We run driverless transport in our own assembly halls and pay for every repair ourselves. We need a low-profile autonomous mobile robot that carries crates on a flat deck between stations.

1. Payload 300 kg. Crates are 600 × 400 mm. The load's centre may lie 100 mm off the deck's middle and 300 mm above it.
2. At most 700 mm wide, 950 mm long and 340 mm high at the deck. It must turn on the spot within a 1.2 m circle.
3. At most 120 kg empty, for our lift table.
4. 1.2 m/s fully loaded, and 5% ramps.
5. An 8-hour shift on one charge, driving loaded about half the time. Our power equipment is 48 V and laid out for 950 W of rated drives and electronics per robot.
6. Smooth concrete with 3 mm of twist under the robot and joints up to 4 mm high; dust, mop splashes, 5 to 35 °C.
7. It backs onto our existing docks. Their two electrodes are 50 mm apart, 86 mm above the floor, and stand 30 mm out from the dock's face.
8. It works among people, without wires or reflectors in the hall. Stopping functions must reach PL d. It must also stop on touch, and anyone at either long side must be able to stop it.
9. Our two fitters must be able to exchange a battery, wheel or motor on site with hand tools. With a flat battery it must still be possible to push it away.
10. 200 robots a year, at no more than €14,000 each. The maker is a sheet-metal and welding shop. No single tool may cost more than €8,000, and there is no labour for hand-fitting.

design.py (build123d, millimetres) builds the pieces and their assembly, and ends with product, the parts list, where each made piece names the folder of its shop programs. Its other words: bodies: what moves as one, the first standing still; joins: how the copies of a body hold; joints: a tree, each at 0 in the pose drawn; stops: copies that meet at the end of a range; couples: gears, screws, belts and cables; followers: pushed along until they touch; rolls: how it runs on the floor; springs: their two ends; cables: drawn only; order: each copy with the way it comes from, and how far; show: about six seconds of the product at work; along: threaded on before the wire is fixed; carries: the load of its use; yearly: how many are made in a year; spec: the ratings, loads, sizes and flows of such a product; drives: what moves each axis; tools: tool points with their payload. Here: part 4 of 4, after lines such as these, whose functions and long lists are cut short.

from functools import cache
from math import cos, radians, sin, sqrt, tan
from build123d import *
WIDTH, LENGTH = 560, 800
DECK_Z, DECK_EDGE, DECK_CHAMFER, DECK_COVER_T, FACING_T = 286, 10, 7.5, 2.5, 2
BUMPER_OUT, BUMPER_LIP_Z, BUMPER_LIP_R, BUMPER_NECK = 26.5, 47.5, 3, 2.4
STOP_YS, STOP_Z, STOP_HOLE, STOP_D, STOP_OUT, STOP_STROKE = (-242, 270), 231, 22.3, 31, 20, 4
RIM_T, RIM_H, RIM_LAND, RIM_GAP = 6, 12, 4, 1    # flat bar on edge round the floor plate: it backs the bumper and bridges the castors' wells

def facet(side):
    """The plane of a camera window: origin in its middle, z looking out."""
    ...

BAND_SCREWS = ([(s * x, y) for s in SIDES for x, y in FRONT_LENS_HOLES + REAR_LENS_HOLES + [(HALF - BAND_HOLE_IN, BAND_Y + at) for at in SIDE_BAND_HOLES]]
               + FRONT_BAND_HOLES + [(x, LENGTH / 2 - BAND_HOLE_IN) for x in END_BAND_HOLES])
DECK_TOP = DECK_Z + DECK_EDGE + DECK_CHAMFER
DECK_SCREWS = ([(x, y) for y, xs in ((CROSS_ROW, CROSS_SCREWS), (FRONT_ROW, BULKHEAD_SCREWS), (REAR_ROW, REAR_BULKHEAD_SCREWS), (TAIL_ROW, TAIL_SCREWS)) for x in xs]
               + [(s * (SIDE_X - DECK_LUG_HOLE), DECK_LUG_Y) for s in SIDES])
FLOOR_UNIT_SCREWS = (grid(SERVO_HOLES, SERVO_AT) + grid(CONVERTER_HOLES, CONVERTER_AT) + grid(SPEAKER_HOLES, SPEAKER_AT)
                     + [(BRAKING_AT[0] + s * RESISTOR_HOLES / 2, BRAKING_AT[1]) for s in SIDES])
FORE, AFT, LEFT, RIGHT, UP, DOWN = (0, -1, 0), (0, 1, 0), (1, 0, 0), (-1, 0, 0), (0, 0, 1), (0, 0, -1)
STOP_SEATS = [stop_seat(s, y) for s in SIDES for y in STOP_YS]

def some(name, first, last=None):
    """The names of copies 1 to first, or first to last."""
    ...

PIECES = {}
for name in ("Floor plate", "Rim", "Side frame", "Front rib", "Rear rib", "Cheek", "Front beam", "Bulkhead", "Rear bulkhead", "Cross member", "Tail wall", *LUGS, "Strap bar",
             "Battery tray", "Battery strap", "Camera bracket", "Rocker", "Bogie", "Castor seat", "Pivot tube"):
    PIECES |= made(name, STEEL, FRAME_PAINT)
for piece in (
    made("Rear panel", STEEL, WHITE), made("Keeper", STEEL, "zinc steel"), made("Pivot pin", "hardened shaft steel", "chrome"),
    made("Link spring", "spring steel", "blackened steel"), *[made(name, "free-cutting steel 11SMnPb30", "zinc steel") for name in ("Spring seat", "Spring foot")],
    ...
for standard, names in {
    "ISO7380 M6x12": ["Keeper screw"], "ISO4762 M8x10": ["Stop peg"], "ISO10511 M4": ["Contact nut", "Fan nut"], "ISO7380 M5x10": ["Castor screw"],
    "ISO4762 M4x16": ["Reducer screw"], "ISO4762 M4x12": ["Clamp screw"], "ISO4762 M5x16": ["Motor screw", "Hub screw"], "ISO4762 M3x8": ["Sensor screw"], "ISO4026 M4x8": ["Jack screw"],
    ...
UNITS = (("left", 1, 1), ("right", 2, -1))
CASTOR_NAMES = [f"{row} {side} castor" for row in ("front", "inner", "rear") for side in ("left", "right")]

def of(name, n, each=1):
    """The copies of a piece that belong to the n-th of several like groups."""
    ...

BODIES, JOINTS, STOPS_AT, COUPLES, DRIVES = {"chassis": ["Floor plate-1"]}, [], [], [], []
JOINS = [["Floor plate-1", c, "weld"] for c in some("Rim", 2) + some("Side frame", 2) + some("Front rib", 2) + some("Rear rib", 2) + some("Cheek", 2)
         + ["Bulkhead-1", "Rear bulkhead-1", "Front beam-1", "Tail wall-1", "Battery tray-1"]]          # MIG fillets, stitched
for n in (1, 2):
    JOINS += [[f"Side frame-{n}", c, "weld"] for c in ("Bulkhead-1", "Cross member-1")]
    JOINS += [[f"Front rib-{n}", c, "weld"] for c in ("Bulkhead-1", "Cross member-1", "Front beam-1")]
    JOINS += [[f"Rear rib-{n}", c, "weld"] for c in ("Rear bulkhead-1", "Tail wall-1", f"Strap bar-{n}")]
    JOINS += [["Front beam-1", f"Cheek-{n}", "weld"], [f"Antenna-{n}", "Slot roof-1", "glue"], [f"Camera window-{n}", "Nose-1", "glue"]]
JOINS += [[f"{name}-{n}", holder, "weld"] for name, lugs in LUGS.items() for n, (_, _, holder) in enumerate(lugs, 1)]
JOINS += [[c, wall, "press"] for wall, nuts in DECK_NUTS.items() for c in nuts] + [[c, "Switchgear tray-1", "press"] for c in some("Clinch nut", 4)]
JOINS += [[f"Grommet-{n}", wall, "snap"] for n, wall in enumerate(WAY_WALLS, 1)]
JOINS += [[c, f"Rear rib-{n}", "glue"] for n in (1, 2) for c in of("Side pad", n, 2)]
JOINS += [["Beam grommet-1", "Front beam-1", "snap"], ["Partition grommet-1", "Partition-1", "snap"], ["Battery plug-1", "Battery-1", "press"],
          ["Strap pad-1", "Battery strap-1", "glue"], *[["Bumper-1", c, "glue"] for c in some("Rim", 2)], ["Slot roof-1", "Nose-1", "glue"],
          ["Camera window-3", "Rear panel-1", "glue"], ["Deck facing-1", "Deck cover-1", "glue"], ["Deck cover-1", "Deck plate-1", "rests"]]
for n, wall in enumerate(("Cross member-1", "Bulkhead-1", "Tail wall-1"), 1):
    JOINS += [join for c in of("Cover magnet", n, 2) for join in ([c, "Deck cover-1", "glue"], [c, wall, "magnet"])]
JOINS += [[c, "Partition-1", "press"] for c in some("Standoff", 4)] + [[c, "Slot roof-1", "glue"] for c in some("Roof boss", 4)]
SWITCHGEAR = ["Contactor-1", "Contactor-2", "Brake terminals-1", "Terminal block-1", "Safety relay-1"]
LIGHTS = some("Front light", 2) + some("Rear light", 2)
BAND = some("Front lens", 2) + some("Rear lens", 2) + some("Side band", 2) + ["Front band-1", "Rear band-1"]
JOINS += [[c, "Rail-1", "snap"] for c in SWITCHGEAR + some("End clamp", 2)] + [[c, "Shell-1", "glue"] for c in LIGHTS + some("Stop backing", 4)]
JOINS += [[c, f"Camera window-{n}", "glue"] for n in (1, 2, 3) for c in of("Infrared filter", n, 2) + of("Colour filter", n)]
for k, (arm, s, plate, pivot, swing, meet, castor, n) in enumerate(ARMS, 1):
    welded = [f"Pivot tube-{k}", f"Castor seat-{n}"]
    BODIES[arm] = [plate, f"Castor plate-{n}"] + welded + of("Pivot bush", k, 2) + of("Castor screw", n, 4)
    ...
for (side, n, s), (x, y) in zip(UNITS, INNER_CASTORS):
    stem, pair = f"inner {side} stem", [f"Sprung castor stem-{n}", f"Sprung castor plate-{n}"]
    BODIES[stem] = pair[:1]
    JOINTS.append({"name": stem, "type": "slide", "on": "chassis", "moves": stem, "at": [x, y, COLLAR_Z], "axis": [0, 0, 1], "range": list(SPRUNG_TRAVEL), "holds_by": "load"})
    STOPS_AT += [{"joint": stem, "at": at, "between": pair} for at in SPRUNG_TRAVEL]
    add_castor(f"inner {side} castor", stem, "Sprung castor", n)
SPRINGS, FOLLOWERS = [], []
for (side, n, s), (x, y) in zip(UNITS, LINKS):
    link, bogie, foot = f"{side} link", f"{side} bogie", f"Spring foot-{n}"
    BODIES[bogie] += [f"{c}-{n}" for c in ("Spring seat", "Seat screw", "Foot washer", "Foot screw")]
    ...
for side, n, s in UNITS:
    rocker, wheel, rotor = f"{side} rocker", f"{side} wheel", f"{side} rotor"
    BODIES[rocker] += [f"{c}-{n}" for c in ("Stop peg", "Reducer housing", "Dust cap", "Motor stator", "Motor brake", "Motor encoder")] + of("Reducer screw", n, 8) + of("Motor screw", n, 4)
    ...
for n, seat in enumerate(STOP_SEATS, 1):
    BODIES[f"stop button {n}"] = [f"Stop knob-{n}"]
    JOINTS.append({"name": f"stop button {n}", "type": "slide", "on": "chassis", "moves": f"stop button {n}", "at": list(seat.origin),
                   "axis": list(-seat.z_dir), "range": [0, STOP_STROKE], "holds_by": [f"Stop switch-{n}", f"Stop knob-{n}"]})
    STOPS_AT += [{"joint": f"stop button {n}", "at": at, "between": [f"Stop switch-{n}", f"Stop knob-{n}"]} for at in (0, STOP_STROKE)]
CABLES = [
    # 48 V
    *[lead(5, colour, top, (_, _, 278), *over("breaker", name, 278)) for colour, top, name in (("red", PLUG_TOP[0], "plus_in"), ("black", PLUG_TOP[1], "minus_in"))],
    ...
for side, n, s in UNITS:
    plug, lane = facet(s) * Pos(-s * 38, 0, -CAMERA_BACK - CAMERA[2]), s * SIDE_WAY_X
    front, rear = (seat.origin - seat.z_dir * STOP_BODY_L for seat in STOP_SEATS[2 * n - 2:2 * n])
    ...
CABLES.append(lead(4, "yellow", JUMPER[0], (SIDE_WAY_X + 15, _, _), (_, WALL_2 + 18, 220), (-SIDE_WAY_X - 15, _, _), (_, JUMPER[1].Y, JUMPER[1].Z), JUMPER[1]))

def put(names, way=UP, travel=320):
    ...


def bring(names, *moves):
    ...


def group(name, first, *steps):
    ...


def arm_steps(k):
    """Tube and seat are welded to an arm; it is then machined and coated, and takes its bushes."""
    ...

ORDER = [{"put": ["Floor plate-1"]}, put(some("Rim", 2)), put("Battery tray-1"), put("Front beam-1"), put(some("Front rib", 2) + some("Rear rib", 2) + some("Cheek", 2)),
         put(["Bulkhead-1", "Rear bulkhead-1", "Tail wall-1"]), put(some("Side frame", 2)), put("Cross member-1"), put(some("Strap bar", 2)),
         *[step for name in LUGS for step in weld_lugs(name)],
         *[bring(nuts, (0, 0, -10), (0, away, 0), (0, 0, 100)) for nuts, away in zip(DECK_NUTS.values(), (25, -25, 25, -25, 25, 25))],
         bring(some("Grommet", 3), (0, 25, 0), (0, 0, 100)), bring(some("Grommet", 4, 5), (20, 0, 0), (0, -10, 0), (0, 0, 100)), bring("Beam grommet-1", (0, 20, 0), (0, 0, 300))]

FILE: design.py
for side, n, s in UNITS:
    out, inward = (s, 0, 0), (-s, 0, 0)
    ORDER += [
        group(f"{side} wheel", f"Wheel hub-{n}", put(f"Tread-{n}", out, 50)),
        group(f"{side} drive", *arm_steps(n), put([f"Reducer {part}-{n}" for part in ("housing", "input", "output")], inward, 80), put(of("Reducer screw", n, 8), inward, 70),
              put([f"Motor {part}-{n}" for part in ("stator", "rotor", "brake", "encoder")], inward, 50), put(of("Motor screw", n, 4), inward, 150),
              put(f"Clamp screw-{n}", UP, 60), put(f"Dust cap-{n}", UP, 30),
              put(f"@{side} wheel", out, 60), put(of("Hub screw", n, 8), out, 40)),
        put(f"@{side} drive"), group(f"{side} bogie", *arm_steps(n + 2)), bring(f"@{side} bogie", (0, 0, 6.5), (0, -400, 0)),
        put([f"Pivot pin-{k}" for k in (n, n + 2)], out, 110), put([f"Keeper-{k}" for k in (n, n + 2)], out, 40),
        put([f"Keeper screw-{k}" for k in range(n, 9, 2)], out, 40),
        group(f"{side} link", f"Spring seat-{n}", *[put(f"{c}-{n}", DOWN, 70) for c in ("Link spring", "Spring foot", "Foot washer", "Foot screw")]),
        bring(f"@{side} link", (-s * 25, 0, 0), (0, 0, 260)), put(f"Seat screw-{n}"), bring(f"Stop peg-{n}", (-s * 30, 0, 0), (0, 40, 60), (0, 0, 200))]
ORDER += [put([f"Castor {part}-{n}" for part in ("plate", "fork", "wheel")], DOWN, 80) for n in range(1, 5)]
ORDER += [put([f"Sprung castor {part}-{n}" for part in ("plate", "stem", "fork", "wheel")], DOWN, 140) for n in (1, 2)]
ORDER += [
    put(some("Castor screw", 24), DOWN, 140), put(some("Wheel guard", 2)), put(some("Guard screw", 4)),
    bring("Servo drive-1", (0, -10, 0), (0, 0, 320)), put("Converter-1"), bring("Speaker-1", (0, 0, 45), (-15, 15, 0), (0, 0, 280)),
    put("Braking resistor-1"), put(some("Unit screw", len(FLOOR_UNIT_SCREWS))), put("Earth tag-2"), put("Earth screw-2"),
    put("Depth camera-3", AFT, 60), bring(some("Sensor screw", 2), (0, -40, 0), (0, 0, 200)),
    bring(some("Side pad", 2), (-5, 0, 0), (0, 0, 260)), bring(some("Side pad", 3, 4), (5, 0, 0), (0, 0, 260)),
    put("Battery-1"), group("strap", "Battery strap-1", put("Strap pad-1", DOWN, 20)), put("@strap"), put(some("Strap screw", 2)),
]
for side, n, s in UNITS:
    looks = facet(s).z_dir
    ORDER += [group(f"{side} camera", f"Camera bracket-{n}", put(f"Depth camera-{n}", looks, 40), put(of("Camera screw", n, 2), -looks, 60)),
              bring(f"@{side} camera", (0, 0, RIM_H + 5), (0, -150, 0))]
ORDER += [
    put(some("Bracket screw", 4)),
    group("switchgear", "Switchgear tray-1", put(some("Clinch nut", 4), DOWN, 20), put("Rail-1", UP, 20), put(some("Rail screw", 2), UP, 30), put(SWITCHGEAR, UP, 40),
          put(some("End clamp", 2) + ["Precharge resistor-1"], UP, 100), put(some("Resistor screw", 2), UP, 100)),
    put("@switchgear"),
    group("controls", "Partition-1", put(some("Standoff", 4), DOWN, 20), put("Partition grommet-1", UP, 20), put(["Computer-1", "Router-1"], UP, 30),
          put(some("Case screw", 8), DOWN, 30), put("Interface board-1", UP, 70), put(some("Board screw", 4), UP, 70)),
    put("@controls"), put(some("Tray screw", 8)), put("Bumper-1"),
    *[group(f"window {n}", f"Camera window-{n}", put(of("Infrared filter", n, 2) + of("Colour filter", n), way, 10))
      for n, way in enumerate((facet(1).z_dir, facet(-1).z_dir, AFT), 1)],
    group("roof", "Slot roof-1", put(some("Roof boss", 4) + some("Antenna", 2), UP, 30), put(some("Boss screw", 4), DOWN, 30)),
    group("nose", "Nose-1", put("@window 1", facet(1).z_dir, 60), put("@window 2", facet(-1).z_dir, 60), put("@roof", UP, 20)),
    put("@nose", FORE, 420), put(some("Roof washer", 4)), put(some("Roof screw", 4)),
    group("lidar", "Lidar-1", put("Lidar plate-1", UP, 30), put(some("Sensor screw", 3, 6) + some("Jack screw", 4), UP, 30)), put("@lidar"), put(some("Lidar plate screw", 2)),
    group("shell", "Shell-1", *[step for n, seat in enumerate(STOP_SEATS, 1) for step in (
        put(f"Stop backing-{n}", -seat.z_dir, 30), put([f"Stop switch-{n}", f"Stop knob-{n}"], seat.z_dir, 80), put(f"Stop nut-{n}", -seat.z_dir, 55))],
          put(BAND[:4], UP, 50), put(BAND[4:], UP, 50), put(some("Band screw", len(BAND_SCREWS)), DOWN, 230), put(LIGHTS, UP, 50)),
    put("@shell"), put(some("Shell washer", 6)), put(some("Shell screw", 6)), put(some("Panel spacer", 8), AFT, 70),
    group("contacts", "Charging block-1", put(some("Charging contact", 2), AFT, 20), put(some("Contact screw", 4) + some("Stud screw", 2), AFT, 35),
          put(some("Contact nut", 4) + some("Stud sleeve", 2), FORE, 30), put(some("Charge tag", 2), FORE, 30), put(some("Contact nut", 5, 6), FORE, 30)),
    group("rear panel", "Rear panel-1", put(["@window 3"], AFT, 20),
          put(["Power button-1", "Reset button-1", "Release socket-1", "Rescue socket-1", "Fan filter-1"], AFT, 50), put(some("Button nut", 4), FORE, 50),
          put(["Breaker-1", "Fan-1"], FORE, 50), put(some("Breaker screw", 4) + some("Fan screw", 4), AFT, 60), put(some("Fan nut", 4), FORE, 40)),
    put("@rear panel", AFT, 80), put(some("Panel screw", 4), AFT, 40), put("@contacts", AFT, 60), put(some("Post screw", 4), AFT, 40), put("Battery plug-1", UP, 120),
    group("deck", "Deck plate-1", put("Earth tag-1", DOWN, 30), put("Earth screw-1", DOWN, 30)),
    put("@deck", UP, 40), put(some("Deck screw", len(DECK_SCREWS)), UP, 40),
    group("cover", "Deck cover-1", put("Deck facing-1", UP, 20), put(some("Cover magnet", 6), DOWN, 30)), put("@cover", UP, 40),
]

product = {
    "name": "Low-profile autonomous mobile robot, 300 kg",
    "yearly": 200,
    "pieces": PIECES, "bodies": BODIES, "joins": JOINS, "joints": JOINTS, "stops": STOPS_AT, "couples": COUPLES,
    "springs": SPRINGS, "followers": FOLLOWERS, "drives": DRIVES,
    "tools": [{"on": "Deck facing-1", "at": [0, 0, DECK_TOP + FACING_T], "payload_kg": 300}],

    "rolls": {"along": [0, -1, 0], "wheels": [[f"{side} wheel", f"Tread-{n}"] for side, n, _ in UNITS]
              + [[f"{name} wheel", *BODIES[f"{name} wheel"]] for name in CASTOR_NAMES]},
    # 48 V, 32 A: battery (45 Ah, its own BMS and fuse) > SB50 plug > two-pole main switch in the rear panel > contactors 1 and 2 in series > servo drive,
    #   on 6 mm2 cores. Contactor 1 closes first, and the resistor across contactor 2 charges the drive's capacitors, 2.4 A at most; 0.3 s later that closes too.
    #   The converter's leads, tapped before the contactors, are as heavy, up to its own fuse. The rear contacts feed the battery's switched charge port,
    #   which is dead off the dock. One pole of the power button switches the battery on and off through its BMS; the interface board reads the other.
    # Motors, 10.5 A rated and 21 A peak each: servo drive > orange 4 x 2.5 mm2 cable. Safety encoders, 5 V: one output > green cable > servo drive,
    #   the other > yellow cable > safety relay. The drive's chopper > red leads > braking resistor, which takes a stop's 360 J when the battery is full.
    # 24 V, 4.3 A of 6: converter > fused terminals > computer 1.9 A, safety relay with contactors and brakes 1.1 A, interface board 0.5 A, drive logic 0.3 A,
    #   router 0.2 A, lidar 0.2 A, fan 0.1 A; blue two-core cables. The slot leaves the lidar 260 of its 270 degrees.
    # 5 V: the computer's USB ports > three depth cameras and the speaker. Ethernet, grey: lidar > router > computer. Two antennas > router.
    # CAN, violet: servo drive > interface board > computer, and computer > battery; the units at the ends terminate it. The board switches the lights (white).
    # Stop circuit, yellow, two channels, without the computer. Into the safety relay: four stop buttons in series, the lidar's two OSSD outputs, the bumper's
    #   contact edge, both encoders, both contactors' mirror contacts, the reset button, the hand switch, and the drive's brake request. Out of it: the drive's
    #   quick stop and safe torque off, both contactors, both poles of the brakes' supply, the lidar's field for the wheels' speeds, and its status to the computer.
    #   After a stop button it arms only by the reset button, and only if both contactors have dropped.
    # Every stop is of category 1 (SS1): the motors brake at 1.8 m/s2, in 0.5 m from 1.34 m/s, and the relay watches the ramp. At standstill it closes the brakes,
    #   takes the torque off and drops the contactors. If the ramp lags by 0.1 s it does so at once, and the brakes' 665 N stop it in 0.48 m, or 0.65 m down 5%.
    #   With 0.2 m of response, 0.13 m of lag and 0.1 m for the lidar's error, the field at full speed must reach 1.1 m past the bumper on dry concrete;
    #   it is set to the loaded stop measured on wet concrete down 5%, with the same additions.
    # Backward and on the spot, where the lidar doesn't see, the relay holds the robot to 0.10 m/s backward and its tail to 0.15 m/s on the spot:
    #   on dry concrete the contact edge then stops it in 14 of its 20 mm of give at most.
    # Brakes, 24 V 0.4 A each, closed by their springs: safety relay > brake terminals > black cables. While the hand switch is held, the relay locks the drives
    #   out and opens the brakes, and the robot can be pushed. With a dead battery, the switch's third pole feeds the brakes from any 24 V pack on the rescue socket. Let go, it closes them.
    #   At each start the motors pull against the closed brakes, and the relay arms only if the encoders stand still.
    # Running time: 80% of 2160 Wh last 9.4 h when it drives loaded half of the time (185 W), and 6.9 h without a halt (250 W).
    # Heat: about 170 W. The fan blows some 35 m3/h of filtered air in over the battery and out at the wheels; with the walls, that keeps the inside 10 K over the room.
    # Leads are tied to the webs; those of the shell, the rear panel and the deck plate have plugs; ties and small plugs are left out
    "cables": CABLES,
    # The chassis is drilled, reamed and powder coated between its lugs and its deck nuts
    "order": ORDER,
    "show": [{"light": True, "seconds": 0.3}, {"move": {"roll": 500}, "seconds": 2.3}, {"move": {name: 180 for name in CASTOR_NAMES}, "seconds": 0.8},
             {"move": {"roll": 0}, "seconds": 2.3}, {"move": {"stop button 1": STOP_STROKE}, "seconds": 0.3}],
    # The linked arms put 35% of the weight on the tyres, wherever along the deck the load stands: 690 N each loaded (399 kg), 185 N empty; 3 mm of twist
    #   in the floor change that by 2%. At a friction of 0.6 they pass 185 Nm on the spot, where the castors need 150 Nm at most to swing round.
    #   0.5 m/s2 up a 5% slope take 475 N of the rated 540. Braking loads the tyres: a stop needs a friction of 0.43, or 0.54 down that slope.
    #   Front, inner and rear castors bear 625, 55 and 590 N; in a stop on the twisted floor 1160 N at most of their 1180.
    #   The load's centre belongs within 40 of the deck's middle, on a level floor within 100, and no higher than 300 over it.
    #   The nose stays down under 175 kg at y = 300, 90 kg at y = 370, the rated load as far back as y = 265, and up to 2.9 m/s2.
    "carries": [{"on": ["Deck facing-1"], "newtons": 2940}],
    "spec": {"size": [WIDTH + 2 * BUMPER_OUT, LENGTH + 2 * BUMPER_OUT, DECK_TOP + FACING_T], "grams": 90000, "volts": 48, "watts": 950, "run_hours": 8},
}
